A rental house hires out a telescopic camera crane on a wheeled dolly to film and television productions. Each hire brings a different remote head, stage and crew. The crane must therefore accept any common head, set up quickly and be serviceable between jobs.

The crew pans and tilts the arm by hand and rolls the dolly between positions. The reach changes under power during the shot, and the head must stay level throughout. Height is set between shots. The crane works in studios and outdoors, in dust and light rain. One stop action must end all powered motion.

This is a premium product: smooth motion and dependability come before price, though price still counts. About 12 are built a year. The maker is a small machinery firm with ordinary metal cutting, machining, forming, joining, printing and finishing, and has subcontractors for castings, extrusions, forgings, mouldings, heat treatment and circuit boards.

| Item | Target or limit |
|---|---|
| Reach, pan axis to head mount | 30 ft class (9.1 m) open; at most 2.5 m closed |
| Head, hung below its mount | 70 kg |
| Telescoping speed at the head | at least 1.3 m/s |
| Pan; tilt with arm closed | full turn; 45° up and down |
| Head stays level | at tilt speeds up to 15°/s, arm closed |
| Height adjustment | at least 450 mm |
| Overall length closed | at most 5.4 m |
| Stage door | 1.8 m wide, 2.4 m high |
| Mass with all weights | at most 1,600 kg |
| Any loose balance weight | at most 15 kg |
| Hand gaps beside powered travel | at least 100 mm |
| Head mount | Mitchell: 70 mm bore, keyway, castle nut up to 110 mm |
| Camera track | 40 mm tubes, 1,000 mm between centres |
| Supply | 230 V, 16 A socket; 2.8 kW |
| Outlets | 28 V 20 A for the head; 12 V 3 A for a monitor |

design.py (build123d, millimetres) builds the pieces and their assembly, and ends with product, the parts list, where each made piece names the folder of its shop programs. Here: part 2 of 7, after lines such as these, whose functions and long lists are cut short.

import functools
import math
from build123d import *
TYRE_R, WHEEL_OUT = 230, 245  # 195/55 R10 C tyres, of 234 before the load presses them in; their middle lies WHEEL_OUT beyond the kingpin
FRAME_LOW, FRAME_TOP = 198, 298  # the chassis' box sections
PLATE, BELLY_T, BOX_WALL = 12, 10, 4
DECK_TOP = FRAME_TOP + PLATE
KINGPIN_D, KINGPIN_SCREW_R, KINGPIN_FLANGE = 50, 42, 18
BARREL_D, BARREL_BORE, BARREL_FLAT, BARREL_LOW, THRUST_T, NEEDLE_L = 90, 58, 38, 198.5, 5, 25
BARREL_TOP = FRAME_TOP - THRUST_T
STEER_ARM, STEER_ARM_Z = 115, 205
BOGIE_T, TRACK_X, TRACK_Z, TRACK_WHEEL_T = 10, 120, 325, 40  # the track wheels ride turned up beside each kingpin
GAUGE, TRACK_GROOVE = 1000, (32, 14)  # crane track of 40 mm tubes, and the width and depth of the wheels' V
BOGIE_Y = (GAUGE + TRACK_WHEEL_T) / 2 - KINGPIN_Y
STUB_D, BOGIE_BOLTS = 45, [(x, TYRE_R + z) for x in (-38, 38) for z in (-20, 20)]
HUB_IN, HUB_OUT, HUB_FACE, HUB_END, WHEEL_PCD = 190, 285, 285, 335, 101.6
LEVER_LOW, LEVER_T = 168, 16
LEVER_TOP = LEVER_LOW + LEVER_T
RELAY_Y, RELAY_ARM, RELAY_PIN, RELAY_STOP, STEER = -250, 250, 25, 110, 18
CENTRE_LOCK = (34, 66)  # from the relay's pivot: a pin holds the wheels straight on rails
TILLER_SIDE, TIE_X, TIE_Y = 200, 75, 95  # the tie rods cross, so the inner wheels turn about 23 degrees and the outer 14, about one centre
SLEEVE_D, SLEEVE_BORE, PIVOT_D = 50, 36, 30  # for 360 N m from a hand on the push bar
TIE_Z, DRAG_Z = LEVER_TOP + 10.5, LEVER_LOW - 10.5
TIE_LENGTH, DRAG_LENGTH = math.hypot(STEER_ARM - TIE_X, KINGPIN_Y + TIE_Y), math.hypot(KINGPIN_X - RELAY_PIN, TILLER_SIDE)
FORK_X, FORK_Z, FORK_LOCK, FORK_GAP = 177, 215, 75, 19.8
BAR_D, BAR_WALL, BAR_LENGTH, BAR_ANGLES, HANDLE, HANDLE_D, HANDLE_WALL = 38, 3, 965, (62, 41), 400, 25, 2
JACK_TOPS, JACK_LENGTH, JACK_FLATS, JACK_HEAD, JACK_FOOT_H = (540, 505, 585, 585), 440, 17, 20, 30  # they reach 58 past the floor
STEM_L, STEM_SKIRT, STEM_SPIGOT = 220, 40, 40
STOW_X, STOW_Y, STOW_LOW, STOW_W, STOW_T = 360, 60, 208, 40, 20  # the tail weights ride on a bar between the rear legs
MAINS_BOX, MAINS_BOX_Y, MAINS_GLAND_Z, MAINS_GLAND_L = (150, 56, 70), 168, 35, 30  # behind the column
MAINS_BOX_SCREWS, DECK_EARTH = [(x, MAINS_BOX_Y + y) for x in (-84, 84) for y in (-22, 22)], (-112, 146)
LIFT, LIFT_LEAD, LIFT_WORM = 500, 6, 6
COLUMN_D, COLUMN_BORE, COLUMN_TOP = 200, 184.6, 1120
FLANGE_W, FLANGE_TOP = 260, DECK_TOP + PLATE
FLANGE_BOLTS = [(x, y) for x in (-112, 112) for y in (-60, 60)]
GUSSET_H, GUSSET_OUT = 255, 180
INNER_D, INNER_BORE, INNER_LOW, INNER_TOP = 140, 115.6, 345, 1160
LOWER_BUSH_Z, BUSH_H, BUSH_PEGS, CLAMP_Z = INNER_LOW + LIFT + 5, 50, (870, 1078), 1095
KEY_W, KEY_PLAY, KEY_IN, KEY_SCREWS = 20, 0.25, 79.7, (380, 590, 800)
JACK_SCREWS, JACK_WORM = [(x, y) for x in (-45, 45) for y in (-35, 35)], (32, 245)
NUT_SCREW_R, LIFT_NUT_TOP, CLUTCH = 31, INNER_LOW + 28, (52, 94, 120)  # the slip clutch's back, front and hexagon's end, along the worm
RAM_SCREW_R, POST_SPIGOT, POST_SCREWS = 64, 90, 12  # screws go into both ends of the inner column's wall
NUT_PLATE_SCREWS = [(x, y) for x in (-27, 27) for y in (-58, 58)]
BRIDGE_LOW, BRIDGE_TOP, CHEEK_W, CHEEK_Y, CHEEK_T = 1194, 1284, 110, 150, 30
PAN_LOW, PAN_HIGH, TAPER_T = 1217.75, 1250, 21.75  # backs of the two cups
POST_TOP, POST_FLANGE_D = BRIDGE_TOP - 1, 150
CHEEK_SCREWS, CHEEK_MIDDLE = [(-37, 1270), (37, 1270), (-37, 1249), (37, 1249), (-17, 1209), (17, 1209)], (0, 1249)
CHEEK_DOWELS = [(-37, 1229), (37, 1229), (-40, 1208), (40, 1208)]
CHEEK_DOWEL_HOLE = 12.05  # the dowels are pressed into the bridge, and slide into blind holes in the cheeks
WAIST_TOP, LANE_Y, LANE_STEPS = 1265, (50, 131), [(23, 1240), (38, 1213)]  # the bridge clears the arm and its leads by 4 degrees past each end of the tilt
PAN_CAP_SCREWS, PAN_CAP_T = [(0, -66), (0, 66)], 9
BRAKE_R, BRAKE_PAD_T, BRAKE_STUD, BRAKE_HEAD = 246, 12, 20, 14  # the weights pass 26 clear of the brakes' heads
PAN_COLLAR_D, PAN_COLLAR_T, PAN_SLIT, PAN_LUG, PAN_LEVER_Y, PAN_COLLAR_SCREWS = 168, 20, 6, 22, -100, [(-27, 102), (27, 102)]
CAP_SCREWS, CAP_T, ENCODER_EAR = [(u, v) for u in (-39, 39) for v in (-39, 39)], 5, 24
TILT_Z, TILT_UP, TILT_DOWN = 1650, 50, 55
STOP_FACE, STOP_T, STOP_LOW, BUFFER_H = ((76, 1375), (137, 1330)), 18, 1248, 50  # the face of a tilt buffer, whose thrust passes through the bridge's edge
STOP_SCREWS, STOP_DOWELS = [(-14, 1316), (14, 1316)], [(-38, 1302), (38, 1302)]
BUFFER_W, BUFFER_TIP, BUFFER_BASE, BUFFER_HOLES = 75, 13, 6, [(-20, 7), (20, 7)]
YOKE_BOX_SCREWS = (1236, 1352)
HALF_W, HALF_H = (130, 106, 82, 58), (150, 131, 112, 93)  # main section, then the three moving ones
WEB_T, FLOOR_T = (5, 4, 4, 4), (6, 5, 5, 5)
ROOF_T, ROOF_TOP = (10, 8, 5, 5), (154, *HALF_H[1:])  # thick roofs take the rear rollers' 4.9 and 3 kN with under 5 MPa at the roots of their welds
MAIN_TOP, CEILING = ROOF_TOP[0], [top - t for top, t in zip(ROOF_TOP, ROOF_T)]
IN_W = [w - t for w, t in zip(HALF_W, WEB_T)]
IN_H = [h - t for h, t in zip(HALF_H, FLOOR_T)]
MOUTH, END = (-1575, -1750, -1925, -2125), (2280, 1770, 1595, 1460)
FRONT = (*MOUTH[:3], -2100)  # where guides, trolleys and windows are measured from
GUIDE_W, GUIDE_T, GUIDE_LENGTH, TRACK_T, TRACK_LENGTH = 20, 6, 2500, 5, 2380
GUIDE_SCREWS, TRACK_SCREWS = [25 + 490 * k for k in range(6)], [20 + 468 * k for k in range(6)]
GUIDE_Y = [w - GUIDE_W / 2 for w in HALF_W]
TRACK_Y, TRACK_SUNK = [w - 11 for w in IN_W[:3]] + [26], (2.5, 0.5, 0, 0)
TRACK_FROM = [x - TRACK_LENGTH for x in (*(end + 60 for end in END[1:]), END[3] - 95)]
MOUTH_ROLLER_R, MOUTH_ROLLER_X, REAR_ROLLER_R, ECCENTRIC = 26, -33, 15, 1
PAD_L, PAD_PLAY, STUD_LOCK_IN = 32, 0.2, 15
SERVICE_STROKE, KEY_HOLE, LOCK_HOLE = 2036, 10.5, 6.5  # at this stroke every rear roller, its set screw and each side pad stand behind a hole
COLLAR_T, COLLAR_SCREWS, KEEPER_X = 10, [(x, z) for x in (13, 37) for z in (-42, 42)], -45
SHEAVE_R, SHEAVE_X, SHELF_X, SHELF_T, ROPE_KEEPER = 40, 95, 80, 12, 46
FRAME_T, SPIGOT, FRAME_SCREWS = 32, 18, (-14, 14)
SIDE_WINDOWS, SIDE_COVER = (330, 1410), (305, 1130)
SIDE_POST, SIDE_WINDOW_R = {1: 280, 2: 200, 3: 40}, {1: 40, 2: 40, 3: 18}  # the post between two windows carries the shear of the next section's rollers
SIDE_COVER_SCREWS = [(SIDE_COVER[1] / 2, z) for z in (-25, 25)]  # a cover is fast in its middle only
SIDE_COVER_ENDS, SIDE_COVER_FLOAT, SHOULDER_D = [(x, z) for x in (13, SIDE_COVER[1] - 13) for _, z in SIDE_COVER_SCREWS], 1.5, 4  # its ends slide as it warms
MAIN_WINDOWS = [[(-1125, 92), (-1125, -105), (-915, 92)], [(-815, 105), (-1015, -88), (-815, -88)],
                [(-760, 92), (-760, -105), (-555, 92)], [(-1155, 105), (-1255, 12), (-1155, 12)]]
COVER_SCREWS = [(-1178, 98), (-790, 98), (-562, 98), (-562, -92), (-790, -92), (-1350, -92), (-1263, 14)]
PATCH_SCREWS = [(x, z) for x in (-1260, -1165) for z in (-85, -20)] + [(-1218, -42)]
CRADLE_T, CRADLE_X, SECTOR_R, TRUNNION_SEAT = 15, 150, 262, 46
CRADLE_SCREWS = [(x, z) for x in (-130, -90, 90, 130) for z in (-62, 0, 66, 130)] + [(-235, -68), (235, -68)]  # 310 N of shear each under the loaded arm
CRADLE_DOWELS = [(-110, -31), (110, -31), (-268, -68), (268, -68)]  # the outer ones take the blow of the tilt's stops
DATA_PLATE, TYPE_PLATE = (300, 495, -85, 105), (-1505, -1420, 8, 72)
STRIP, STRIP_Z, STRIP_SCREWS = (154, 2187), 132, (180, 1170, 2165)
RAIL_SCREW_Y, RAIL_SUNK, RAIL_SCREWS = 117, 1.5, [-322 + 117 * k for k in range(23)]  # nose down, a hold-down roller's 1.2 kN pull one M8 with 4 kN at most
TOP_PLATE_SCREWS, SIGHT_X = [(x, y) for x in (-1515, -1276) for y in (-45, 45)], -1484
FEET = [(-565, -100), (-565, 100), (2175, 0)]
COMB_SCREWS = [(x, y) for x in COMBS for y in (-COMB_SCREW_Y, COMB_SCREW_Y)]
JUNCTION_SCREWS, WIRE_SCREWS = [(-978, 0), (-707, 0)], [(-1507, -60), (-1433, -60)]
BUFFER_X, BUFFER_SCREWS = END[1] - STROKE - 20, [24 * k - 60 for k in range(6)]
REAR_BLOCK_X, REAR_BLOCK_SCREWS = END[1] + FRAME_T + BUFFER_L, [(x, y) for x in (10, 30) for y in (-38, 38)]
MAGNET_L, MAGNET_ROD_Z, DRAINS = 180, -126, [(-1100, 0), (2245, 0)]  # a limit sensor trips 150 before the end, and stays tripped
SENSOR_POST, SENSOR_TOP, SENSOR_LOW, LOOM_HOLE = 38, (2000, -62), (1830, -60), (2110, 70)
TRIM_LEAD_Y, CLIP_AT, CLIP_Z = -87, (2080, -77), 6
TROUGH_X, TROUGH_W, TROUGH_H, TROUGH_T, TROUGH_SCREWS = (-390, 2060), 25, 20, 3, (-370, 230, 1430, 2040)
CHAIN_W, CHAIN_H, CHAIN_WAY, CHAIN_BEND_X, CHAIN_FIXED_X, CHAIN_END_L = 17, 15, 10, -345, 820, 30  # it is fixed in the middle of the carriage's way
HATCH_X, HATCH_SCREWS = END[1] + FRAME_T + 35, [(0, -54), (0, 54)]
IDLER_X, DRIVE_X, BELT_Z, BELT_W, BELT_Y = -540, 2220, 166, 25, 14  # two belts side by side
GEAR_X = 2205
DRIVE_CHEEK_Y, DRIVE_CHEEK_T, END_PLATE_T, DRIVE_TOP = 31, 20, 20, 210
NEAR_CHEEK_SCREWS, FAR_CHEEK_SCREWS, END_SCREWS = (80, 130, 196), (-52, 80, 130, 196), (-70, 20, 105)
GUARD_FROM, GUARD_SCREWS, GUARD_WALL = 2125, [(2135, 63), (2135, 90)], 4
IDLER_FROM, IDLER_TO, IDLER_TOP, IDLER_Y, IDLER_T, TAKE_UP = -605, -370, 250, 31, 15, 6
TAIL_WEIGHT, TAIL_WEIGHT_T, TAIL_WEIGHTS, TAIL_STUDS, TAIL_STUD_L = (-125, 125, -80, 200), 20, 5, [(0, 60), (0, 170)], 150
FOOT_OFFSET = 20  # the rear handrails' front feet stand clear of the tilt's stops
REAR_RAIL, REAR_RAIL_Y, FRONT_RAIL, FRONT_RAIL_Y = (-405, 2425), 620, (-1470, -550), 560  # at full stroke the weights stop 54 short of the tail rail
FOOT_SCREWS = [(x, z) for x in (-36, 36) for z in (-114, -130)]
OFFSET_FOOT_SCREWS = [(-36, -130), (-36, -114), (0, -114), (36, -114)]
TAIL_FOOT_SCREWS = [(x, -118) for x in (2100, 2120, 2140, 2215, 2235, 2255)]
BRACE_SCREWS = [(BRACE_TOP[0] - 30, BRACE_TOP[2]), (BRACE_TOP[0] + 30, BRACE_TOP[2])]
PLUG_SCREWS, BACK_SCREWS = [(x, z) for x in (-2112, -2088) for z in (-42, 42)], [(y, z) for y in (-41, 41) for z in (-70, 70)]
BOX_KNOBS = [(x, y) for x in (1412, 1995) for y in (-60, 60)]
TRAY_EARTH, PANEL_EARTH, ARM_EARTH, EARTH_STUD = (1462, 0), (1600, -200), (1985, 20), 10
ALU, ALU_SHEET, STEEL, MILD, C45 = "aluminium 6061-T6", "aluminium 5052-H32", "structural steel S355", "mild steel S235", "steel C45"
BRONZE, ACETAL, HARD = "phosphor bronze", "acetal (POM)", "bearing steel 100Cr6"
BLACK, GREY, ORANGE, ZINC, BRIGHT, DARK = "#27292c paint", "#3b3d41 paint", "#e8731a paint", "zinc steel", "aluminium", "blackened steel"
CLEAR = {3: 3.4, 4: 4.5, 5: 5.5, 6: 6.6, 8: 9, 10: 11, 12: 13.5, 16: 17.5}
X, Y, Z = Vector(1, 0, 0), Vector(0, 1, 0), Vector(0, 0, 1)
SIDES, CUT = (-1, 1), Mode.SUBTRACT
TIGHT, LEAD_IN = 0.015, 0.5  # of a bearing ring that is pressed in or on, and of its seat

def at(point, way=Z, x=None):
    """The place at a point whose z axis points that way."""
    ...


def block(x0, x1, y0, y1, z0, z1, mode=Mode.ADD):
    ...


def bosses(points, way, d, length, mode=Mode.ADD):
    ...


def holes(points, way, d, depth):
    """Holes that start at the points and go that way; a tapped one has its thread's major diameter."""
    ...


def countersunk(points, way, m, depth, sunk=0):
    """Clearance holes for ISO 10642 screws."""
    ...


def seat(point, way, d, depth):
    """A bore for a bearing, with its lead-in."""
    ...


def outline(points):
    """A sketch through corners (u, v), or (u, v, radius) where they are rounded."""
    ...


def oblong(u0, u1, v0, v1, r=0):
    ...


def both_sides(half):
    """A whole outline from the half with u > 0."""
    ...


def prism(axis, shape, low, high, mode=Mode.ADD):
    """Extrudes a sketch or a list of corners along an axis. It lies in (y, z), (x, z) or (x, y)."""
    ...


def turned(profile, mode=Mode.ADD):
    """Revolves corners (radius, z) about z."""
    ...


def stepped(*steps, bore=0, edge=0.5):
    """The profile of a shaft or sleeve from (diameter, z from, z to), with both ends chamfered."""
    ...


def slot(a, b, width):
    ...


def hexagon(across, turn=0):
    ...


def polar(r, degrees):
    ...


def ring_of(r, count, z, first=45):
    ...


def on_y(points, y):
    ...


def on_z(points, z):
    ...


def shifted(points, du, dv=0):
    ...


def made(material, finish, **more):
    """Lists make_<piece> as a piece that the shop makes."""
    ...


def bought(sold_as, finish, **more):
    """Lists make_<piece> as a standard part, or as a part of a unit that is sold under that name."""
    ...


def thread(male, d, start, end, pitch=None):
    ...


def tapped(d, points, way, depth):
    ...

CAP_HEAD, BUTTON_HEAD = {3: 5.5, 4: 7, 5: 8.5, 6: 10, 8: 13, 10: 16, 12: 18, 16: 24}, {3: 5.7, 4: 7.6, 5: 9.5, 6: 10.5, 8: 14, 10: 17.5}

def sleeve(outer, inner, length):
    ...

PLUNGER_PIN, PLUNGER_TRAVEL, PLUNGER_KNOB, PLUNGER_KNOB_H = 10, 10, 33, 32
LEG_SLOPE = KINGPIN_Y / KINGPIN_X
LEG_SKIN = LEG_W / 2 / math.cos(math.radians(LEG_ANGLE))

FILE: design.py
@made(STEEL, BLACK)
def make_tiller():
    with BuildPart() as part:
        prism(Z, [(-32, -32, 30), (30, -38, 20), (TIE_X - 22, -TIE_Y - 22, 15), (TIE_X + 22, -TIE_Y - 22, 15), (135, -42, 20), (272, -42, 10),
                  (272, 42, 10), (135, 42, 20), (TIE_X + 22, TIE_Y + 22, 15), (32, TIE_Y + 22, 12),
                  (20, TILLER_SIDE + 20, 18), (-20, TILLER_SIDE + 20, 18)], LEVER_LOW, LEVER_TOP)
        holes([(0, 0, LEVER_LOW)], Z, PIVOT_D + 0.2, LEVER_T)
        holes(on_z([(TIE_X, -TIE_Y), (TIE_X, TIE_Y), (0, TILLER_SIDE)], LEVER_LOW), Z, 12, LEVER_T)
    return part.part


@made(STEEL, BLACK)
def make_bar_fork():
    with BuildPart() as part:
        prism(Y, [(FORK_X - 28, LEVER_TOP), (FORK_X + 85, LEVER_TOP), (FORK_X + 85, FORK_Z + 70, 25), (FORK_X + 22, FORK_Z + 95, 20), (FORK_X - 28, FORK_Z + 10, 20)], -5, 5)
        holes([(FORK_X, -5, FORK_Z)], Y, 12.2, 10)
        holes(on_y(shifted([polar(FORK_LOCK, a) for a in BAR_ANGLES], FORK_X, FORK_Z), -5), Y, 10.2, 10)
    return part.part


@made(STEEL, BLACK)
def make_relay_lever():
    """Couples the two tillers, so that the ends steer against each other."""
    with BuildPart() as part:
        prism(Z, both_sides([(36, -34, 30), (60, RELAY_STOP, 60), (RELAY_PIN + 22, RELAY_ARM + 22, 18)]), LEVER_LOW, LEVER_TOP)
        with BuildSketch(Plane.XY.offset(LEVER_LOW)):
            SlotArc(Edge.make_circle(RELAY_STOP, start_angle=90 - STEER, end_angle=90 + STEER), CAP_HEAD[10] + 0.4)
        extrude(amount=LEVER_T, mode=CUT)
        holes([(0, 0, LEVER_LOW)], Z, PIVOT_D + 0.2, LEVER_T)
        holes([(s * RELAY_PIN, RELAY_ARM, LEVER_LOW) for s in SIDES], Z, 12, LEVER_T)
        holes([(*CENTRE_LOCK, LEVER_LOW)], Z, PLUNGER_PIN + 0.1, LEVER_T)
    return part.part


ROD_END, ROD_FROM = "spherical rod end ISO 12240-4 series K, male M12", 36


@bought(ROD_END, ZINC, material=MILD, grams=59, threads=[thread(True, 12, (21, 0, 0), (54, 0, 0))])
def make_rod_end():
    with BuildPart() as part:
        bosses([(0, 0, -6)], Z, 32, 12)
        bosses([(13, 0, 0)], X, 11.8, 8)
        bosses([(21, 0, 0)], X, 12, 33)
        Sphere(11.15, mode=CUT)
    return part.part


@bought(ROD_END, "chrome", material=HARD, grams=26)
def make_rod_end_ball():
    with BuildPart() as part:
        Sphere(11.1)
        Box(24, 24, 16, mode=Mode.INTERSECT)
        holes([(0, 0, -8)], Z, 12.05, 16)
    return part.part


def link_rod(length, d):
    with BuildPart() as part:
        bosses([(ROD_FROM, 0, 0)], X, d, length - 2 * ROD_FROM)
        holes([(ROD_FROM, 0, 0)], X, 12, 28)
        holes([(length - ROD_FROM, 0, 0)], -X, 12, 28)
    return part.part


@made(MILD, BLACK)
def make_tie_rod():
    return link_rod(TIE_LENGTH, 18)


@made(MILD, ZINC)
def make_tie_rod_spacer():
    """Brings a steering arm's pin down to the tie rod that passes under the tiller"""
    with BuildPart() as part:
        turned(stepped((30, 0, STEER_ARM_Z - DRAG_Z - 8), bore=12.2))
    return part.part


@made(MILD, BLACK)
def make_coupling_rod():
    return link_rod(DRAG_LENGTH, 20)


@made(STEEL, BLACK)
def make_push_bar():
    with BuildPart() as part:
        bosses([(-20, 0, 0)], X, BAR_D, BAR_LENGTH + 45)
        holes([(-20, 0, 0)], X, BAR_D - 2 * BAR_WALL, BAR_LENGTH + 45)
        for x, d in ((0, 12.2), (FORK_LOCK, 10.2), (BAR_LENGTH, HANDLE_D)):
            holes([(x, -BAR_D / 2, 0)], Y, d, BAR_D)
    return part.part


@made(MILD, BLACK)
def make_bar_handle():
    with BuildPart() as part:
        turned(oblong(HANDLE_D / 2 - HANDLE_WALL, HANDLE_D / 2, -HANDLE / 2 + 4, HANDLE / 2 - 4))
    return part.part


@bought("rubber hand grip for 25 mm tube, 120 long", "black rubber", material="rubber", grams=60)
def make_hand_grip():
    with BuildPart() as part:
        turned([(12.2, -120), (18, -120), (18, -114), (16, -112), (16, 0, 3), (0, 0), (0, -4), (12.2, -4)])
    return part.part


@made(STEEL, BLACK)
def make_knuckle_barrel():
    with BuildPart() as part:
        turned(stepped((BARREL_D, BARREL_LOW, BARREL_TOP), bore=BARREL_BORE - 4))
        for z, way in ((BARREL_LOW, Z), (BARREL_TOP, -Z)):
            seat((0, 0, z), way, BARREL_BORE - 2 * TIGHT, NEEDLE_L + 1)  # N6, as a drawn cup asks
        block(-50, 50, BARREL_FLAT, 50, BARREL_LOW, BARREL_TOP, CUT)  # seat of the stub axle
    return part.part


@bought("drawn cup needle bearing HK5025-2RS, 50 x 58 x 25, sealed", "ground steel", material=HARD, grams=90)
def make_kingpin_bearing():
    return sleeve(BARREL_BORE, KINGPIN_D + 0.02, NEEDLE_L)


@bought("needle thrust bearing AXK5070 with two washers, 50 x 70 x 5", "ground steel", material=HARD, grams=52)
def make_kingpin_thrust_bearing():
    return sleeve(70, KINGPIN_D + 0.1, THRUST_T)


@made(STEEL, BLACK, threads=[thread(True, 20, (0, 0, HUB_OUT + 19), (0, 0, HUB_OUT + 41))])
def make_stub_axle():
    with BuildPart() as part:
        turned(stepped((STUB_D, BARREL_FLAT, HUB_IN - 15), (32, HUB_IN - 15, HUB_IN), (25, HUB_IN, HUB_OUT + 14), (16, HUB_OUT + 14, HUB_OUT + 19), (20, HUB_OUT + 19, HUB_OUT + 41), edge=1.5))
    return part.part


@made(STEEL, BLACK)
def make_steering_arm():
    with BuildPart() as part:
        prism(Z, [(30, -24), (STEER_ARM + 20, -19, 18), (STEER_ARM + 20, 19, 18), (30, 24)], STEER_ARM_Z, STEER_ARM_Z + PLATE)
        holes([(0, 0, STEER_ARM_Z)], Z, BARREL_D + 0.2, PLATE)
        holes([(STEER_ARM, 0, STEER_ARM_Z)], Z, 12, PLATE)
    return part.part


@made(STEEL, BLACK)
def make_bogie_flange():
    y = BOGIE_Y + BOGIE_T
    with BuildPart() as part:
        prism(Y, oblong(-54, 54, TYRE_R - 36, TYRE_R + 36, 12), y, y + BOGIE_T)
        holes([(0, y, TYRE_R)], Y, STUB_D + 0.4, BOGIE_T)
        holes(on_y(BOGIE_BOLTS, y), Y, CLEAR[10], BOGIE_T)
    return part.part


@made(STEEL, BLACK)
def make_bogie_plate():
    """For rails it is unbolted, lifted off the stub axle, and bolted on again wheels down."""
    with BuildPart() as part:
        prism(Y, both_sides([(52, TYRE_R - 36, 8), (TRACK_X + 52, TRACK_Z + 24, 20)]), BOGIE_Y, BOGIE_Y + BOGIE_T)
        prism(Y, slot((0, TYRE_R), (0, TYRE_R - 60), STUB_D + 0.4), BOGIE_Y, BOGIE_Y + BOGIE_T, CUT)
        holes(on_y(BOGIE_BOLTS, BOGIE_Y), Y, 10, BOGIE_T)
        holes([(s * TRACK_X, BOGIE_Y, TRACK_Z) for s in SIDES], Y, 12, BOGIE_T)
    return part.part


TRACK_WHEEL = "V-groove wheel 150 x 38, cast nylon on two sealed ball bearings, with axle bush 12 x 40, 400 kg"


@bought(TRACK_WHEEL, "black plastic", material="PA6", grams=680)
def make_track_wheel():
    (wide, deep), middle = TRACK_GROOVE, TRACK_WHEEL_T / 2
    with BuildPart() as part:
        turned(stepped((150, 1, TRACK_WHEEL_T - 1), bore=24.1, edge=1))
        turned([(75, middle - wide / 2), (75, middle + wide / 2), (75 - deep, middle + wide / 2 - deep), (75 - deep, middle - wide / 2 + deep)], CUT)
    return part.part


@bought(TRACK_WHEEL, ZINC, material=MILD, grams=105)
def make_track_wheel_bush():
    return sleeve(24, 12.1, TRACK_WHEEL_T)


@made(C45, ZINC)
def make_kingpin():
    """Hollow: the jack screw runs through it. The needles roll on its hardened shank."""
    top = DECK_TOP + KINGPIN_FLANGE
    with BuildPart() as part:
        turned(stepped((KINGPIN_D - TIGHT, FRAME_LOW - PLATE - 2, DECK_TOP), (110, DECK_TOP, top), (50, top, top + 12), edge=1))
        holes([(0, 0, top + 12)], -Z, 24, 40)
        holes([(0, 0, top - 28)], -Z, 25, 130)
        holes(ring_of(KINGPIN_SCREW_R, 4, top), -Z, CLEAR[8], KINGPIN_FLANGE)
    return part.part


LEVELLER = f"swivel levelling foot 100, 25 kN, with spindle M24 x {JACK_LENGTH} and hexagon {JACK_FLATS}"
JACK_BALL = (0, 0, -JACK_LENGTH - 6)


@bought(LEVELLER, ZINC, material=C45, grams=1500, threads=[thread(True, 24, (0, 0, -JACK_HEAD), (0, 0, 10 - JACK_LENGTH))])
def make_jack_screw():
    with BuildPart() as part:
        turned(stepped((15, JACK_BALL[2], 10 - JACK_LENGTH), (24, 10 - JACK_LENGTH, -JACK_HEAD)))
        prism(Z, hexagon(JACK_FLATS), -JACK_HEAD, 0)
        with Locations(JACK_BALL):
            Sphere(11)
    return part.part


@bought(LEVELLER, ZINC, material=MILD, grams=950)
def make_jack_foot():
    low = -JACK_LENGTH - JACK_FOOT_H
    with BuildPart() as part:
        turned([(0, low), (50, low), (50, low + 8), (20, -JACK_LENGTH), (0, -JACK_LENGTH)])
        with Locations(JACK_BALL):
            Sphere(11, mode=CUT)
    return part.part


STEM_BLANK = stepped((38, -STEM_L, 0), (29.95, 0, STEM_SPIGOT), bore=JACK_FLATS, edge=1)


@made(MILD, ZINC)
def make_handwheel_stem():
    """A long socket: it is set on the hexagon of whichever jack is to be turned."""
    with BuildPart() as part:
        turned(STEM_BLANK)
        holes([(0, 0, -STEM_L)], Z, 25, STEM_SKIRT)
        prism(Z, hexagon(JACK_FLATS + 0.3), STEM_SKIRT - STEM_L, STEM_SPIGOT, CUT)
        holes([(0, -15, STEM_SPIGOT / 2)], Y, 6, 30)
    return part.part


@bought("handwheel 225 with pierced disc, bore 30, cross hole 6", BLACK, material="aluminium A356", grams=1250)
def make_handwheel():
    with BuildPart() as part:
        turned([(15, 0), (22.5, 0), (22.5, 32), (40, 42), (100, 42), (100, 50), (15, 50)])
        with Locations((0, 0, 46)):
            Torus(102.5, 10)
        holes(ring_of(64, 6, 0, 0), Z, 46, 50)
        holes([(0, -22.5, STEM_SPIGOT / 2)], Y, 6, 45)
    return part.part


@made(STEEL, BLACK)
def make_stowage_bar():
    """Takes the tail weights and their studs while they are off the arm"""
    edges = [(x, x * LEG_SLOPE - LEG_SKIN) for x in (STOW_X - STOW_W / 2, STOW_X + STOW_W / 2)]
    with BuildPart() as part:
        prism(Z, [*edges, *[(x, -y) for x, y in reversed(edges)]], STOW_LOW, STOW_LOW + STOW_T)
        holes([(STOW_X, STOW_Y - z, STOW_LOW) for _, z in TAIL_STUDS], Z, 16, STOW_T)
    return part.part


@made(C45, BLACK)
def make_wheel_hub():
    with BuildPart() as part:
        turned([(23, HUB_IN - 4), (33, HUB_IN - 4), (33, HUB_FACE - 14), (65, HUB_FACE - 14), (65, HUB_FACE), (33, HUB_FACE), (33, HUB_END - 1), (32, HUB_END), (23, HUB_END)])
        seat((0, 0, HUB_IN - 4), Z, 52 - TIGHT, 19)  # two 6205
        seat((0, 0, HUB_END), -Z, 52 - TIGHT, HUB_END - HUB_OUT)
        holes(ring_of(WHEEL_PCD / 2, 4, HUB_FACE), -Z, 12, 14)
    return part.part


@made(MILD, "steel")
def make_hub_spacer():
    with BuildPart() as part:
        turned(stepped((32, HUB_IN + 15, HUB_OUT), bore=25.5, edge=0.4))
    return part.part


@made("brass C360", "brass")
def make_hub_cap():
    with BuildPart() as part:
        turned([(23, -8), (25.5, -8), (26.02, -7), (26.02, 6), (24, 8), (0, 8), (0, 4), (23, 4)])
    return part.part


RIM = "two-piece alloy wheel 10 x 7, 4 x 101.6, 800 kg"
RIM_FACE, BEAD_R = HUB_FACE - WHEEL_OUT, 124.4  # the beads are stretched onto the rim


@bought(RIM, "#1b1c1e paint", material="aluminium A356", grams=2900)
def make_wheel_barrel():
    with BuildPart() as part:
        turned([(122, -101), (140, -101), (140, -92), (127, -89), (127, 89), (140, 92), (140, 101), (130, 101), (122, 88)])
        turned([(33.2, RIM_FACE), (66, RIM_FACE), (123, 52), (123, 60), (66, RIM_FACE + 14), (33.2, RIM_FACE + 14)])
        holes(ring_of(95, 8, RIM_FACE, 0), Z, 42, 30)
        holes(ring_of(WHEEL_PCD / 2, 4, RIM_FACE), Z, CLEAR[12], 14)
    return part.part


@bought(RIM, BRIGHT, material="aluminium A356", grams=900)
def make_wheel_spokes():
    with BuildPart() as part:
        with BuildSketch(Plane.XY.offset(60)):
            Circle(41)
            with PolarLocations(0, 8, 22.5):
                add(outline([(36, -9), (100, -14), (106, -19), (120.4, -19), (120.4, 19), (106, 19), (100, 14), (36, 9)]))
                add(slot((58, 0), (98, 0), 8), mode=CUT)
            Circle(34, mode=CUT)
        extrude(amount=30)
        turned([(0, 78), (125, 90), (125, 91), (0, 91)], CUT)
        holes(ring_of(WHEEL_PCD / 2, 4, 60), Z, 23, 30)
        holes([(*polar(113, 22.5 + 45 * k + 5 * s), 84) for k in range(8) for s in SIDES], Z, 7, 10)
    return part.part


@bought("trailer tyre 195/55 R10 C 98N, tubeless, 750 kg", "#38393b rubber", material="rubber", grams=7000)
def make_tyre():
    grooves = [p for z in (-50, -17, 17, 50) for p in ((TYRE_R, z - 3), (TYRE_R - 5, z - 2), (TYRE_R - 5, z + 2), (TYRE_R, z + 3))]
    with BuildPart() as part:
        turned([(BEAD_R, -89), (141, -92), (172, -104, 60), (TYRE_R, -97, 32), *grooves, (TYRE_R, 97, 32), (172, 104, 60), (141, 92), (BEAD_R, 89),
                (BEAD_R, 80), (172, 95, 40), (TYRE_R - 13, 88, 24), (TYRE_R - 13, -88, 24), (172, -95, 40), (BEAD_R, -80)])
        with BuildPart(mode=Mode.PRIVATE) as notch:
            revolve(Plane.XZ * outline([(TYRE_R - 5, 58), (TYRE_R + 2, 58), (TYRE_R + 2, 104), (TYRE_R - 24, 104), (TYRE_R - 22, 96), (TYRE_R - 9, 82)]), Axis.Z, 1.6)
        with Locations(*[Rot(0, 0, 9 * k) * Rot(flip, 0, 4.5 * (flip > 0)) for k in range(40) for flip in (0, 180)]):
            add(notch.part, mode=CUT)  # the tread's shoulder blocks
    return part.part


# ================================================================ column
JACK = "worm gearbox screw jack 25 kN, 6:1, lead screw Tr30x6 with bronze nut and stop collar, self-locking"


@bought(JACK, GREY, material="cast iron", grams=5200, threads=tapped(10, on_z(JACK_SCREWS, FRAME_LOW), Z, 20))
def make_lift_gearbox():
    with BuildPart() as part:
        prism(Z, oblong(-60, 60, -50, 50, 8), FRAME_LOW, 292)
        bosses([(0, 0, 292)], Z, 64, DECK_TOP - 292)
        holes([(0, 0, 225)], Z, 30.2, 90)
        holes([(0, 0, JACK_WORM[1] - 8.1)], Z, 44.4, 16.2)
        holes([(JACK_WORM[0], -40, JACK_WORM[1])], Y, 28.2, 90)
        holes(on_z(JACK_SCREWS, FRAME_LOW), Z, 10, 20)
    return part.part


@bought(JACK, "steel", material=C45, grams=3550)
def make_lift_spindle():
    """The nut meets its stop collar at full lift, 5 before the nut plate would touch the guide bush"""
    stop = LIFT_NUT_TOP + LIFT
    with BuildPart() as part:
        turned(stepped((30, 225, JACK_WORM[1] - 8), (44, JACK_WORM[1] - 8, JACK_WORM[1] + 8), (30, JACK_WORM[1] + 8, stop), (44, stop, stop + 22), (30, stop + 22, 900), edge=2))
    return part.part


@bought(JACK, "steel", material=C45, grams=480)
def make_lift_worm():
    back = CLUTCH[0]
    with BuildPart() as part:
        turned(stepped((28, -39.9, -22), (19, -22, 22), (28, 22, back), (20, back, back + 32)))
        block(-3, 3, 0, 12.5, back + 4, back + 28)  # its key
    return part.part


@bought("ball-detent slip clutch set to 12 N m, bore 20 with keyway, hexagon 24", DARK, material=C45, grams=560, threads=tapped(6, [(10, 0, CLUTCH[0] + 14)], X, 14))
def make_slip_clutch():
    """Its hexagon takes a socket on a ratchet or drill. Lifting asks 7 N m; at 12 the jack's stops get 19 kN of the 25 that they bear"""
    back, front, end = CLUTCH
    with BuildPart() as part:
        turned(stepped((48, back, front), edge=1))
        prism(Z, hexagon(24), front, end)
        holes([(0, 0, back)], Z, 20, 34)
        block(-3, 3, 0, 12.8, back, back + 34, CUT)
        holes([(0, 0, back + 14)], X, 6, 24)
    return part.part


@bought(JACK, "bronze", material=BRONZE, grams=900, threads=tapped(8, ring_of(NUT_SCREW_R, 4, DECK_TOP), Z, 15))
def make_lift_nut():
    with BuildPart() as part:
        turned(stepped((80, DECK_TOP, DECK_TOP + 15), (45, DECK_TOP + 15, LIFT_NUT_TOP), bore=30.2))
        holes(ring_of(NUT_SCREW_R, 4, DECK_TOP), Z, 8, 15)
    return part.part


def radial(radius, z, first=45, count=4):
    """Places round the column whose z axes point outward."""
    return [at(p, (p[0], p[1], 0), Z) for p in ring_of(radius, count, z, first)]


def radial_holes(places, d, depth):
    for place in places:
        holes([place.position], -Plane(place).z_dir, d, depth)


@made(ALU, BRIGHT)
def make_nut_plate():
    with BuildPart() as part:
        turned(stepped((COLUMN_BORE - 2, DECK_TOP + 15, INNER_LOW), (INNER_BORE - 0.1, INNER_LOW, INNER_LOW + 30), bore=45.2, edge=1))
        prism(Z, oblong(-(KEY_W + KEY_PLAY) / 2, (KEY_W + KEY_PLAY) / 2, KEY_IN - 4.5, 110, 4.1), DECK_TOP + 15, INNER_LOW, CUT)
        holes(ring_of(NUT_SCREW_R, 4, DECK_TOP + 15), Z, CLEAR[8], 50)
        holes(on_z(NUT_PLATE_SCREWS, DECK_TOP + 15), Z, CLEAR[6], 20)
    return part.part


@made(STEEL, "chrome")
def make_inner_column():
    with BuildPart() as part:
        turned(oblong(INNER_BORE / 2, INNER_D / 2, INNER_LOW, INNER_TOP))
        holes(on_z(NUT_PLATE_SCREWS, INNER_LOW), Z, 6, 24)
        holes(ring_of(RAM_SCREW_R, POST_SCREWS, INNER_TOP, 15), -Z, 6, 24)
    return part.part


@made(STEEL, BLACK)
def make_column_flange():
    with BuildPart() as part:
        prism(Z, oblong(-FLANGE_W / 2 - 4, FLANGE_W / 2 + 4, -FLANGE_W / 2 - 4, FLANGE_W / 2 + 4, 6), DECK_TOP, FLANGE_TOP)
        holes([(0, 0, DECK_TOP)], Z, COLUMN_BORE + 1, PLATE)
        holes(on_z(FLANGE_BOLTS, DECK_TOP), Z, CLEAR[12], PLATE)
    return part.part


@made(STEEL, GREY)
def make_outer_column():
    with BuildPart() as part:
        turned(oblong(COLUMN_BORE / 2, COLUMN_D / 2, FLANGE_TOP, COLUMN_TOP))
        for z in BUSH_PEGS:
            radial_holes(radial(COLUMN_D / 2, z), 8, 10)
        radial_holes(radial(COLUMN_D / 2, CLAMP_Z, 0, 2), 8, 10)
        holes([(0, COLUMN_D / 2, z) for z in KEY_SCREWS], -Y, CLEAR[8], 10)
    return part.part


@made(STEEL, BLACK)
def make_column_gusset():
    with BuildPart() as part:
        r = COLUMN_D / 2
        prism(Y, [(r + 10, 0), (GUSSET_OUT, 0), (GUSSET_OUT, 12), (r + 10, GUSSET_H), (r, GUSSET_H), (r, 10)], -5, 5)
    return part.part


@made(ACETAL, "black plastic")
def make_lower_column_bush():
    with BuildPart() as part:
        turned(stepped((COLUMN_BORE - 0.4, LOWER_BUSH_Z, LOWER_BUSH_Z + BUSH_H), bore=INNER_D + 0.4, edge=1))
        radial_holes(radial(COLUMN_BORE / 2, BUSH_PEGS[0]), 8.2, 14)
    return part.part


@made(ACETAL, "black plastic")
def make_upper_column_bush():
    with BuildPart() as part:
        turned(stepped((COLUMN_BORE - 0.4, COLUMN_TOP - 60, COLUMN_TOP), (COLUMN_D + 4, COLUMN_TOP, COLUMN_TOP + 10), bore=INNER_D + 0.4, edge=1))
        radial_holes(radial(COLUMN_BORE / 2, BUSH_PEGS[1]), 8.2, 14)
        radial_holes(radial(COLUMN_BORE / 2, CLAMP_Z, 0, 2), CLEAR[8], 24)
    return part.part


@made(C45, DARK)
def make_column_key():
    with BuildPart() as part:
        block(-KEY_W / 2, KEY_W / 2, KEY_IN, KEY_IN + 12, FLANGE_TOP + 2, LOWER_BUSH_Z - 1)
        holes([(0, KEY_IN, z) for z in KEY_SCREWS], Y, 8, 12)
    return part.part


HOLSTER, MAINS_PLUG, POUCH_LOW, POUCH_TOP = (122, -62, 750), (172, 20), 725, 900
SPANNER, EXTENSION = Pos(50, -142, POUCH_LOW + 110) * Rot(0, -24, 0), (62, -118, POUCH_LOW + 12)


@bought("cloth tool pouch with drill holster, on a webbing band", "#2c2d30 fabric", material="fabric", grams=790)
def make_tool_pouch():
    r = COLUMN_D / 2 + 1
    with BuildPart() as part:
        prism(Y, [(-98, POUCH_LOW + 15, 18), (78, POUCH_LOW, 18), (84, POUCH_TOP + 20, 6), (-20, POUCH_TOP - 14, 60), (-118, POUCH_TOP - 8, 6)], -r - 72, -r - 1)
        prism(Z, oblong(-92, -12, -r - 67, -r - 6, 10), POUCH_LOW + 22, POUCH_TOP + 30, CUT)
        for x in (-90, -8):  # outer pockets
            prism(Z, oblong(x, x + 76, -r - 92, -r - 60, 10), POUCH_LOW + 20, POUCH_LOW + 115)
            prism(Z, oblong(x + 3, x + 73, -r - 89, -r - 72, 7), POUCH_LOW + 24, POUCH_LOW + 115, CUT)
        holes([SPANNER.position], Plane(SPANNER).z_dir, 18.4, 150)
        bosses([(*HOLSTER[:2], HOLSTER[2] - 4)], Z, 72, POUCH_TOP - HOLSTER[2] - 8)
        prism(Z, [(-60, -r - 2), (70, -r - 20), HOLSTER[:2], (80, -40), (-60, -60)], POUCH_TOP - 22, POUCH_TOP - 12)  # the flap that is sewn to the band
        bosses([(0, 0, POUCH_TOP - 22)], Z, COLUMN_D + 4, 50)
        holes([(0, 0, POUCH_LOW)], Z, COLUMN_D, 250)
        holes([HOLSTER], Z, 56.4, 200)
        holes([EXTENSION], Z, 16.4, 200)
        holes([(*HOLSTER[:2], HOLSTER[2] - 4)], Z, 42, 4)
    return part.part


@bought("cordless drill 18 V with battery", "#e3b21a plastic", material="PA6-GF30", grams=1600)
def make_cordless_drill():
    """Turns the lifting jack."""
    with BuildPart() as part:
        turned([(0, -42), (14, -42), (20, -26), (20, 0), (28, 0), (28, 188, 14), (0, 188)])
        prism(Y, [(0, 140), (62, 142), (62, 174), (0, 178)], -17, 17)
        prism(Y, [(48, 186, 6), (112, 178, 10), (98, 86, 10), (52, 90, 8)], -36, 36)
    return part.part


@bought("ratchet spanner 1/2 inch with 24 mm socket", "chrome", material="alloy steel 42CrMo4", grams=620)
def make_ratchet_spanner():
    with BuildPart() as part:
        turned([(0, 0), (9, 0, 3), (9, 105), (6.5, 120), (6.5, 190), (0, 190)])
        bosses([(0, -11, 200)], Y, 38, 22)
        bosses([(0, -11, 200)], -Y, 32, 36)
        prism(Y, Pos(0, 200) * hexagon(24), -47, -27, CUT)
    return part.part


@bought("socket extension 1/2 inch, 250 long", "chrome", material="alloy steel 42CrMo4", grams=420)
def make_socket_extension():
    """Brings the ratchet out past the chassis' legs."""
    with BuildPart() as part:
        turned(stepped((16, 0, 215), (23, 215, 250), edge=1))
        block(-6.4, 6.4, -6.4, 6.4, 234, 250, CUT)
    return part.part


@bought("die-cast mains box 150 x 56 x 70, IP65, with a 30 mA residual-current trip, two cord grips and an earth lead", GREY, material="aluminium A380", grams=620)
def make_mains_box():
    """Anchors the supply cord and the cord to the arm, and bonds the dolly to their earth"""
    long, wide, high = MAINS_BOX
    with BuildPart() as part:
        prism(Z, oblong(-long / 2 - 17, long / 2 + 17, -wide / 2, wide / 2, 4), 0, 3)
        prism(Z, oblong(-long / 2, long / 2, -wide / 2, wide / 2, 4), 0, high)
        prism(Z, oblong(4 - long / 2, long / 2 - 4, 4 - wide / 2, wide / 2 - 4, 2), 4, high - 4, CUT)
        for s in SIDES:
            bosses([(s * long / 2, 0, MAINS_GLAND_Z)], s * X, 26, MAINS_GLAND_L)
        holes(on_z(shifted(MAINS_BOX_SCREWS, 0, -MAINS_BOX_Y), 0), Z, CLEAR[5], 3)
    return part.part


@bought("mains plug 250 V 16 A with earth, on 3 x 2.5 rubber cord", "black rubber", material="PA6-GF30 V0", grams=90)
def make_mains_plug():
    with BuildPart() as part:
        prism(Y, oblong(-20, 20, 0, 36, 8), 0, 62)
        bosses([(s * 9.5, 62, 18) for s in SIDES], Y, 4.8, 19)
    return part.part

# ================================================================ pan and yoke
TAPER = "taper roller bearing 30210, 50 x 90 x 21.75"
PAN_NUT_Z = PAN_HIGH + TAPER_T


@made("alloy steel 42CrMo4", DARK, threads=[thread(True, 45, (0, 0, PAN_NUT_Z + 1), (0, 0, POST_TOP), 1.5)])
def make_pan_post():
    """Its flange is screwed down on the inner column, and its long spigot fits that tube's honed bore."""
    with BuildPart() as part:
        turned(stepped((INNER_BORE - 0.06, INNER_TOP - POST_SPIGOT, INNER_TOP), (POST_FLANGE_D, INNER_TOP, BRIDGE_LOW - 2), (62, BRIDGE_LOW - 2, PAN_LOW - TAPER_T),
                       (50 + 2 * TIGHT, PAN_LOW - TAPER_T, PAN_LOW), (50, PAN_LOW, PAN_NUT_Z - 2), (42.5, PAN_NUT_Z - 2, PAN_NUT_Z + 1), (45, PAN_NUT_Z + 1, POST_TOP), edge=1))
        countersunk(ring_of(RAM_SCREW_R, POST_SCREWS, BRIDGE_LOW - 2, 15), -Z, 6, BRIDGE_LOW - 2 - INNER_TOP)
    return part.part


@bought(TAPER, "ground steel", material=HARD, grams=178)
def make_pan_bearing_cup():
    with BuildPart() as part:
        turned([(36.7, 0), (45, 0, 1.5), (45, 17), (41.6, 17)])
    return part.part


@bought(TAPER, "ground steel", material=HARD, grams=362)
def make_pan_bearing_cone():
    with BuildPart() as part:
        turned([(25, 1.75), (37.1, 1.75), (41.5, 17), (33, 19), (33, TAPER_T), (25, TAPER_T, 1.5)])
    return part.part


@bought("bearing lock nut M45 x 1.5, 65 x 10, with locking screw", DARK, material=C45, grams=120, threads=[thread(False, 45, (0, 0, 0), (0, 0, 10), 1.5)])
def make_pan_nut():
    with BuildPart() as part:
        turned(oblong(22.5, 32.5, 0, 10))
        with PolarLocations(32.5, 4):
            Box(5, 6, 20, mode=CUT)
    return part.part


@made(ALU, BLACK)
def make_yoke_bridge():
    """At the ends of the tilt the arm dips into its waist, and the leads into its four notches. The tilt's stops sit on its ends."""
    with BuildPart() as part:
        block(-CHEEK_W / 2, CHEEK_W / 2, -CHEEK_Y, CHEEK_Y, BRIDGE_LOW, BRIDGE_TOP)
        holes([(0, 0, BRIDGE_LOW)], Z, 78, BRIDGE_TOP - BRIDGE_LOW)
        seat((0, 0, BRIDGE_LOW), Z, 90 - 2 * TIGHT, PAN_LOW - BRIDGE_LOW)
        block(-CHEEK_W, CHEEK_W, -LANE_Y[1], LANE_Y[1], WAIST_TOP, BRIDGE_TOP, CUT)
        seat((0, 0, WAIST_TOP), -Z, 90 - 2 * TIGHT, WAIST_TOP - PAN_HIGH)
        for s in SIDES:
            for way, (x, z) in ((way, step) for way in SIDES for step in LANE_STEPS):
                prism(Z, oblong(way * x, way * CHEEK_W, s * LANE_Y[0], s * LANE_Y[1], 8.5), z, WAIST_TOP, CUT)
            holes(on_y([*CHEEK_SCREWS, CHEEK_MIDDLE], s * CHEEK_Y), -s * Y, 10, 25)
            holes(on_y(CHEEK_DOWELS, s * CHEEK_Y), -s * Y, 12, 16)
        holes(on_z(PAN_COLLAR_SCREWS, BRIDGE_LOW), Z, 10, 26)
        holes(on_z(PAN_CAP_SCREWS, WAIST_TOP), -Z, 5, 15)
    return part.part


@made(ALU, BLACK)
def make_pan_cap():
    """Covers the upper pan bearing and its nut, and carries the encoder"""
    with BuildPart() as part:
        prism(Z, [(0, -88, 8), (59, 0, 48), (0, 88, 8), (-59, 0, 48)], WAIST_TOP, WAIST_TOP + PAN_CAP_T)
        bosses([(0, 0, WAIST_TOP)], Z, 78, BRIDGE_TOP + CAP_T - WAIST_TOP)
        for d, top in ((90.4, WAIST_TOP + 5.5), (70, BRIDGE_TOP), (14, BRIDGE_TOP + CAP_T)):
            holes([(0, 0, WAIST_TOP)], Z, d, top - WAIST_TOP)
        holes(on_z(PAN_CAP_SCREWS, WAIST_TOP), Z, CLEAR[5], PAN_CAP_T)
        holes([(0, s * ENCODER_EAR, BRIDGE_TOP) for s in SIDES], Z, 3, CAP_T)
    return part.part


@made(ALU, BLACK)
def make_pan_collar():
    """The pan brake, slit and screwed under the bridge: 8 N m on its lever close it round the post with 170 N m."""
    low = BRIDGE_LOW - PAN_COLLAR_T
    with BuildPart() as part:
        bosses([(0, 0, low)], Z, PAN_COLLAR_D, PAN_COLLAR_T)
        prism(Z, oblong(-PAN_LUG, PAN_LUG, PAN_LEVER_Y - 14, 0, 3), low, BRIDGE_LOW)
        prism(Z, oblong(-45, 45, 0, 120, 14), low, BRIDGE_LOW)
        holes([(0, 0, low)], Z, POST_FLANGE_D + 0.1, PAN_COLLAR_T)
        block(-PAN_SLIT / 2, PAN_SLIT / 2, PAN_LEVER_Y - 14, 0, low, BRIDGE_LOW, CUT)
        holes(on_z(PAN_COLLAR_SCREWS, low), Z, CLEAR[10], PAN_COLLAR_T)
        for way, d in ((X, CLEAR[10]), (-X, 10)):
            holes([(0, PAN_LEVER_Y, low + PAN_COLLAR_T / 2)], way, d, PAN_LUG)
    return part.part


@made(ALU, BLACK)
def make_yoke_cheek():
    """Built for the far side: its inner face looks toward -y."""
    out = CHEEK_Y + CHEEK_T
    with BuildPart() as part:
        prism(Y, both_sides([(CHEEK_W / 2, BRIDGE_LOW, 4), (CHEEK_W / 2, TILT_Z + CHEEK_W / 2, 16)]), CHEEK_Y, out)
        prism(Y, oblong(-24, 24, 1284, TILT_Z - 65, 8), out - 6, out, CUT)
        seat((0, CHEEK_Y, TILT_Z), Y, 80 - TIGHT, 18)  # 6208
        holes([(0, CHEEK_Y, TILT_Z)], Y, 70, CHEEK_T)
        holes([(0, CHEEK_Y, TILT_Z - BRAKE_R)], Y, 28, 8)
        holes([(0, CHEEK_Y, TILT_Z - BRAKE_R)], Y, 12, CHEEK_T)
        holes(on_y([*CHEEK_SCREWS, CHEEK_MIDDLE], CHEEK_Y), Y, CLEAR[10], CHEEK_T)
        holes(on_y(CHEEK_DOWELS, CHEEK_Y), Y, CHEEK_DOWEL_HOLE, 20)
        holes(on_y(STOP_SCREWS, CHEEK_Y), Y, 10, 22)
        holes(on_y(STOP_DOWELS, CHEEK_Y), Y, 8, 13)
        holes(on_y(shifted(CAP_SCREWS, 0, TILT_Z), out), -Y, 5, 14)
        holes([(-CHEEK_W / 2, CHEEK_Y + 12, z) for z in YOKE_BOX_SCREWS], X, 4, 11)
    return part.part


@made("phenolic laminate", "brown plastic")
def make_brake_pad():
    with BuildPart() as part:
        turned(stepped((27.8, 0, BRAKE_PAD_T)))
    return part.part


STOP_IN = CHEEK_Y - STOP_T
STOP_LEAN = math.degrees(math.atan2(STOP_FACE[0][1] - STOP_FACE[1][1], STOP_FACE[1][0] - STOP_FACE[0][0]))


def stop_point(along, out):
    """(x, z) from the middle of the rear tilt buffer's face: along it away from the column, and out of it."""
    (x0, z0), (x1, z1) = STOP_FACE
    c, s = polar(1, STOP_LEAN)
    return (x0 + x1) / 2 + along * c + out * s, (z0 + z1) / 2 - along * s + out * c


def buffer_seat(way):
    """On the far stop, in front of the column (-1) or behind it."""
    (x, z), (c, s) = stop_point(0, -BUFFER_H), polar(1, STOP_LEAN)
    return at((way * x, STOP_IN, z), (way * s, 0, c), (c, 0, -way * s))


BUFFER_SEATS = [buffer_seat(way) for way in SIDES]
BUFFER_SCREW_SEATS = [place * Pos(x, y) for place in BUFFER_SEATS for x, y in BUFFER_HOLES]


@made(ALU, BLACK)
def make_tilt_stop():
    """One on each cheek; it straddles the bridge and sits on it. Built for the far side."""
    leg = CHEEK_W / 2 + 0.3
    with BuildPart() as part:
        prism(Y, both_sides([(leg, BRIDGE_TOP), (leg, STOP_LOW), (leg + 6, STOP_LOW), *(stop_point(s * (BUFFER_W + 1) / 2, -BUFFER_H) for s in (1, -1))]), STOP_IN, CHEEK_Y)
        countersunk(on_y(STOP_SCREWS, STOP_IN), Y, 10, STOP_T)
        holes(on_y(STOP_DOWELS, STOP_IN), Y, 8, STOP_T)
        radial_holes(BUFFER_SCREW_SEATS, 5, 14)
    return part.part


@bought(f"polyurethane buffer {BUFFER_W} x {STOP_T} x {BUFFER_H}, 90 Shore A, on a steel plate, for 2 x M5", "black rubber", material="rubber", grams=110)
def make_tilt_buffer():
    """Gives 18 under 12.5 kN; a pair takes 225 J, which stops the open arm from 10 degrees a second."""
    with BuildPart() as part:
        prism(X, [(0, 0), (STOP_T, 0), (STOP_T, BUFFER_BASE), (BUFFER_TIP, BUFFER_H), (0, BUFFER_H)], -BUFFER_W / 2, BUFFER_W / 2)
        holes(on_z(BUFFER_HOLES, 0), Z, CLEAR[5], BUFFER_BASE)
        holes(on_z(BUFFER_HOLES, BUFFER_BASE), Z, 10, BUFFER_H)
    return part.part


@made(ALU, BLACK)
def make_encoder_cap():
    with BuildPart() as part:
        prism(Z, oblong(-49, 49, -49, 49, 10), 0, CAP_T)
        holes(on_z(CAP_SCREWS, 0), Z, CLEAR[5], CAP_T)
        holes([(0, 0, 0)], Z, 14, CAP_T)
        holes([(0, s * ENCODER_EAR, 0) for s in SIDES], Z, 3, CAP_T)
    return part.part


@bought("magnetic incremental encoder, 5 V, A and B differential, 4096 lines", "black plastic", material="PA6-GF30", grams=16)
def make_encoder():
    with BuildPart() as part:
        prism(Z, slot((0, -ENCODER_EAR), (0, ENCODER_EAR), 10), 0, 3)
        bosses([(0, 0, 0)], Z, 36, 8)
        holes([(0, s * ENCODER_EAR, 0) for s in SIDES], Z, CLEAR[3], 3)
    return part.part


@bought("die-cast terminal box 140 x 54 x 38 with three glands", GREY, material="aluminium A380", grams=260)
def make_yoke_box():
    with BuildPart() as part:
        prism(Y, oblong(CHEEK_W / 2, 111, 1248, 1340, 3), -CHEEK_Y - 36, -CHEEK_Y)
        block(CHEEK_W / 2, CHEEK_W / 2 + 4, -CHEEK_Y - 28, -CHEEK_Y, 1224, 1364)
        prism(Y, oblong(CHEEK_W / 2, 111, 1224, 1364, 3), -CHEEK_Y - 36, -CHEEK_Y - 26)
        holes([(CHEEK_W / 2, -CHEEK_Y - 12, z) for z in YOKE_BOX_SCREWS], X, CLEAR[4], 4)
    return part.part


# ================================================================ the four tubes, each welded from two webs, a roof and a floor, from outside
SADDLES = (FRONT_RAIL[0], REAR_RAIL[0] - FOOT_OFFSET)
RAIL_FOOT_SCREWS = [*(p for x in FRONT_RAIL for p in shifted(FOOT_SCREWS, x)), *shifted(OFFSET_FOOT_SCREWS, SADDLES[1]), *TAIL_FOOT_SCREWS, *BRACE_SCREWS]


def frame_sizes(k):
    """Half the width of that section's rear frame, the heights of its rollers, and that of its side pads."""
    return HALF_W[k], (REAR_ROLLER_R - IN_H[k - 1], CEILING[k - 1] - TRACK_T - REAR_ROLLER_R), CEILING[k - 1] - 48


def key_holes(k):
    """(x, z) in that tube's webs, through which the next section's eccentric studs and side pads are turned."""
    _, rollers, pad = frame_sizes(k + 1)
    x = END[k + 1] + FRAME_T / 2 - SERVICE_STROKE
    return [(x, pad), *((x - ECCENTRIC, z) for z in rollers)]


def lock_holes(k):
    """(x, y) in its roof and floor, for those studs' set screws."""
    return [(x, s * (HALF_W[k + 1] - STUD_LOCK_IN)) for x, _ in key_holes(k)[-1:] for s in SIDES]


def web(k):
    """About its middle plane, with the holes that every tube has."""
    t = WEB_T[k] / 2
    prism(Y, oblong(MOUTH[k], END[k], -HALF_H[k], ROOF_TOP[k]), -t, t)
    if k < 3:
        holes(on_y(key_holes(k), -t), Y, KEY_HOLE, 2 * t)
    holes(on_y(shifted(COLLAR_SCREWS, MOUTH[k]) if k < 3 else PLUG_SCREWS, -t), Y, CLEAR[8], 2 * t)
    if k in (1, 2):
        holes([(MOUTH[k] + SHEAVE_X, -t, 0)], Y, CLEAR[8], 2 * t)
    if k:
        front, rear = (FRONT[k] + x for x in SIDE_WINDOWS)
        length = (rear - front - SIDE_POST[k]) / 2
        for x in (front, rear - length):
            prism(Y, oblong(x, x + length, -42, 42, SIDE_WINDOW_R[k]), -t, t, CUT)
        holes(on_y(shifted(SIDE_COVER_SCREWS + SIDE_COVER_ENDS, FRONT[k] + SIDE_COVER[0]), -t), Y, 3, 2 * t)
        holes([(END[k] - SPIGOT / 2, -t, z) for z in FRAME_SCREWS], Y, CLEAR[6], 2 * t)


def chord(k, thick):
    """A roof or floor, from z = 0 up."""
    prism(Z, oblong(MOUTH[k], END[k], -IN_W[k], IN_W[k]), 0, thick)
    if k < 3:
        holes(on_z(lock_holes(k), 0), Z, LOCK_HOLE, thick)


def roof(k):
    chord(k, ROOF_T[k])
    countersunk([(TRACK_FROM[k] + x, s * TRACK_Y[k], ROOF_T[k]) for x in TRACK_SCREWS for s in SIDES], -Z, 5, ROOF_T[k], TRACK_SUNK[k])


def floor(k):
    chord(k, FLOOR_T[k])
    holes([(FRONT[k] + x, s * GUIDE_Y[k], 0) for x in GUIDE_SCREWS for s in SIDES], Z, 5, FLOOR_T[k])


@made(ALU, GREY)
def make_main_web():
    t = WEB_T[0] / 2
    with BuildPart() as part:
        web(0)
        for window in MAIN_WINDOWS:
            prism(Y, [(x, z, 8) for x, z in window], -t, t, CUT)
        holes([(0, -t, 0)], Y, 57, 2 * t)
        holes(on_y(CRADLE_SCREWS, -t), Y, 5, 2 * t)
        holes(on_y(CRADLE_DOWELS, -t), Y, 8, 2 * t)
        holes(on_y(RAIL_FOOT_SCREWS, -t), Y, 5, 2 * t)
        holes(on_y([*COVER_SCREWS, *PATCH_SCREWS, *((x, STRIP_Z) for x in STRIP_SCREWS)], -t), Y, 4, 2 * t)
        holes([(END[0] - END_PLATE_T / 2, -t, z) for z in END_SCREWS], Y, CLEAR[8], 2 * t)
    return part.part


@made(ALU, GREY)
def make_main_roof():
    t = ROOF_T[0]
    with BuildPart() as part:
        roof(0)
        prism(Z, oblong(GEAR_X - 55, END[0] + 20, -72, 94, 6), 0, t, CUT)  # the drive stands through
        prism(Z, oblong(IDLER_X - 40, IDLER_X + 42, -IDLER_Y - 1, IDLER_Y + 1, 3), 0, t, CUT)
        prism(Z, oblong(HATCH_X - 38, HATCH_X + 38, -44, 44, 6), 0, t, CUT)  # reaches the belt clamp
        holes([(x, s * RAIL_SCREW_Y, 0) for x in RAIL_SCREWS for s in SIDES], Z, 8, t)
        holes(on_z(TOP_PLATE_SCREWS, 0), Z, 6, t)
        holes(on_z([*shifted(HATCH_SCREWS, HATCH_X), *GUARD_SCREWS, CLIP_AT, SENSOR_TOP], 0), Z, 4, t)
        holes([(x, TRIM_LEAD_Y, 0) for x in (*TROUGH_SCREWS, CHAIN_FIXED_X + CHAIN_END_L / 2)], Z, 4, t)
    return part.part


@made(ALU, GREY)
def make_main_floor():
    t = FLOOR_T[0]
    with BuildPart() as part:
        chord(0, t)
        holes(on_z([*FEET, *BOX_KNOBS, *JUNCTION_SCREWS], 0), Z, 6, t)
        holes(on_z(COMB_SCREWS, 0), Z, 5, t)
        holes(on_z([SENSOR_LOW, ARM_EARTH], 0), Z, 4, t)
        holes([(*LOOM_HOLE, 0)], Z, 44, t)
        holes(on_z(DRAINS, 0), Z, 9, t)
        countersunk(on_z([*((BUFFER_X, y) for y in BUFFER_SCREWS), *shifted(REAR_BLOCK_SCREWS, REAR_BLOCK_X)], 0), Z, 6, t)
    return part.part


@made(ALU, BLACK)
def make_first_web():
    with BuildPart() as part:
        web(1)
    return part.part


@made(ALU, BLACK)
def make_first_roof():
    with BuildPart() as part:
        roof(1)
    return part.part


@made(ALU, BLACK)
def make_first_floor():
    with BuildPart() as part:
        floor(1)
    return part.part


@made(ALU, BLACK)
def make_second_web():
    with BuildPart() as part:
        web(2)
    return part.part


@made(ALU, BLACK)
def make_second_roof():
    with BuildPart() as part:
        roof(2)
    return part.part


@made(ALU, BLACK)
def make_second_floor():
    with BuildPart() as part:
        floor(2)
    return part.part


@made(ALU, BLACK)
def make_third_web():
    with BuildPart() as part:
        web(3)
    return part.part


@made(ALU, BLACK)
def make_third_roof():
    with BuildPart() as part:
        roof(3)
    return part.part


@made(ALU, BLACK)
def make_third_floor():
    with BuildPart() as part:
        floor(3)
    return part.part


@made(C45, "steel")
def make_guide():
    """Under a moving tube, on the rollers at the mouth of the outer one"""
    with BuildPart() as part:
        block(0, GUIDE_LENGTH, -GUIDE_W / 2, GUIDE_W / 2, -GUIDE_T, 0)
        countersunk([(x, 0, -GUIDE_T) for x in GUIDE_SCREWS], Z, 5, GUIDE_T)
    return part.part


@made(C45, "steel")
def make_track():
    with BuildPart() as part:
        block(0, TRACK_LENGTH, -GUIDE_W / 2, GUIDE_W / 2, -TRACK_T, 0)
        holes([(x, 0, 0) for x in TRACK_SCREWS], -Z, 5, TRACK_T)
    return part.part


@made("PC", "#59616b plastic")
def make_side_cover():
    with BuildPart() as part:
        prism(Y, oblong(0, SIDE_COVER[1], -52, 52, 14), -0.75, 0.75)
        holes(on_y(SIDE_COVER_SCREWS, -0.75), Y, CLEAR[3], 1.5)
        for x, z in SIDE_COVER_ENDS:
            prism(Y, slot((x - SIDE_COVER_FLOAT, z), (x + SIDE_COVER_FLOAT, z), SHOULDER_D + 0.4), -0.75, 0.75, CUT)
    return part.part


@bought("low-head shoulder screw M3, shoulder 4 x 1.8, head 7 x 1.3", "stainless steel", material="stainless steel 304", grams=0.8, threads=[thread(True, 3, (0, 0, 0), (0, 0, -4.5))])
def make_shoulder_screw():
    with BuildPart() as part:
        turned(stepped((3, -4.5, 0), (SHOULDER_D, 0, 1.8), (7, 1.8, 3.1), edge=0.4))
        prism(Z, hexagon(2), 1.6, 3.1, CUT)
    return part.part


@made("acrylic", "clear")
def make_window_cover():
    with BuildPart() as part:
        prism(Y, [(-1388, -101, 4), (-552, -101, 4), (-552, 107, 4), (-1182, 107, 4)], -1.5, 1.5)
        holes(on_y([*COVER_SCREWS, *PATCH_SCREWS], -1.5), Y, 5.2, 3)
    return part.part


@made(ALU, "#1c2229 paint")
def make_window_patch():
    with BuildPart() as part:
        prism(Y, oblong(-1272, -1153, -100, 4, 3), -1.5, 1.5)
        holes(on_y(PATCH_SCREWS, -1.5), Y, CLEAR[4], 3)
    return part.part


@made(ALU, "white paint")
def make_mark_strip():
    """The grip marks the carriage's positions on it."""
    with BuildPart() as part:
        prism(Y, [(STRIP[0], STRIP_Z - 17), (STRIP[1], STRIP_Z - 17, 14), (STRIP[1], STRIP_Z + 17, 14), (STRIP[0], STRIP_Z + 17)], -1.5, 1.5)
        holes([(x, -1.5, STRIP_Z) for x in STRIP_SCREWS], Y, CLEAR[4], 3)
    return part.part


@made(ALU_SHEET, "#5b5e63 paint")
def make_data_plate():
    """Carries the load chart."""
    with BuildPart() as part:
        prism(Y, oblong(*DATA_PLATE, 3), -HALF_W[0] - 1.5, -HALF_W[0])
    return part.part


@made(ALU_SHEET, "white paint")
def make_type_plate():
    with BuildPart() as part:
        prism(Y, oblong(*TYPE_PLATE, 3), -HALF_W[0] - 1.5, -HALF_W[0])
    return part.part


def horn(tilt, way):
    """The corners of the cradle's horn that meets a buffer at that tilt; way: 1 behind the pivot"""
    c, s = polar(1, tilt)
    root, tip = ((x * c - (z - TILT_Z) * s, x * s + (z - TILT_Z) * c) for x, z in (stop_point(-78, 0), stop_point(50, 0)))
    return [(way * x, *more) for x, *more in (root, (*tip, 3), (tip[0], tip[1] + 9, 3), (298, tip[1] + 9, 10), (285, -50, 10), (CRADLE_X, -50, 8), (CRADLE_X, HALF_H[0] - 3, 4))]
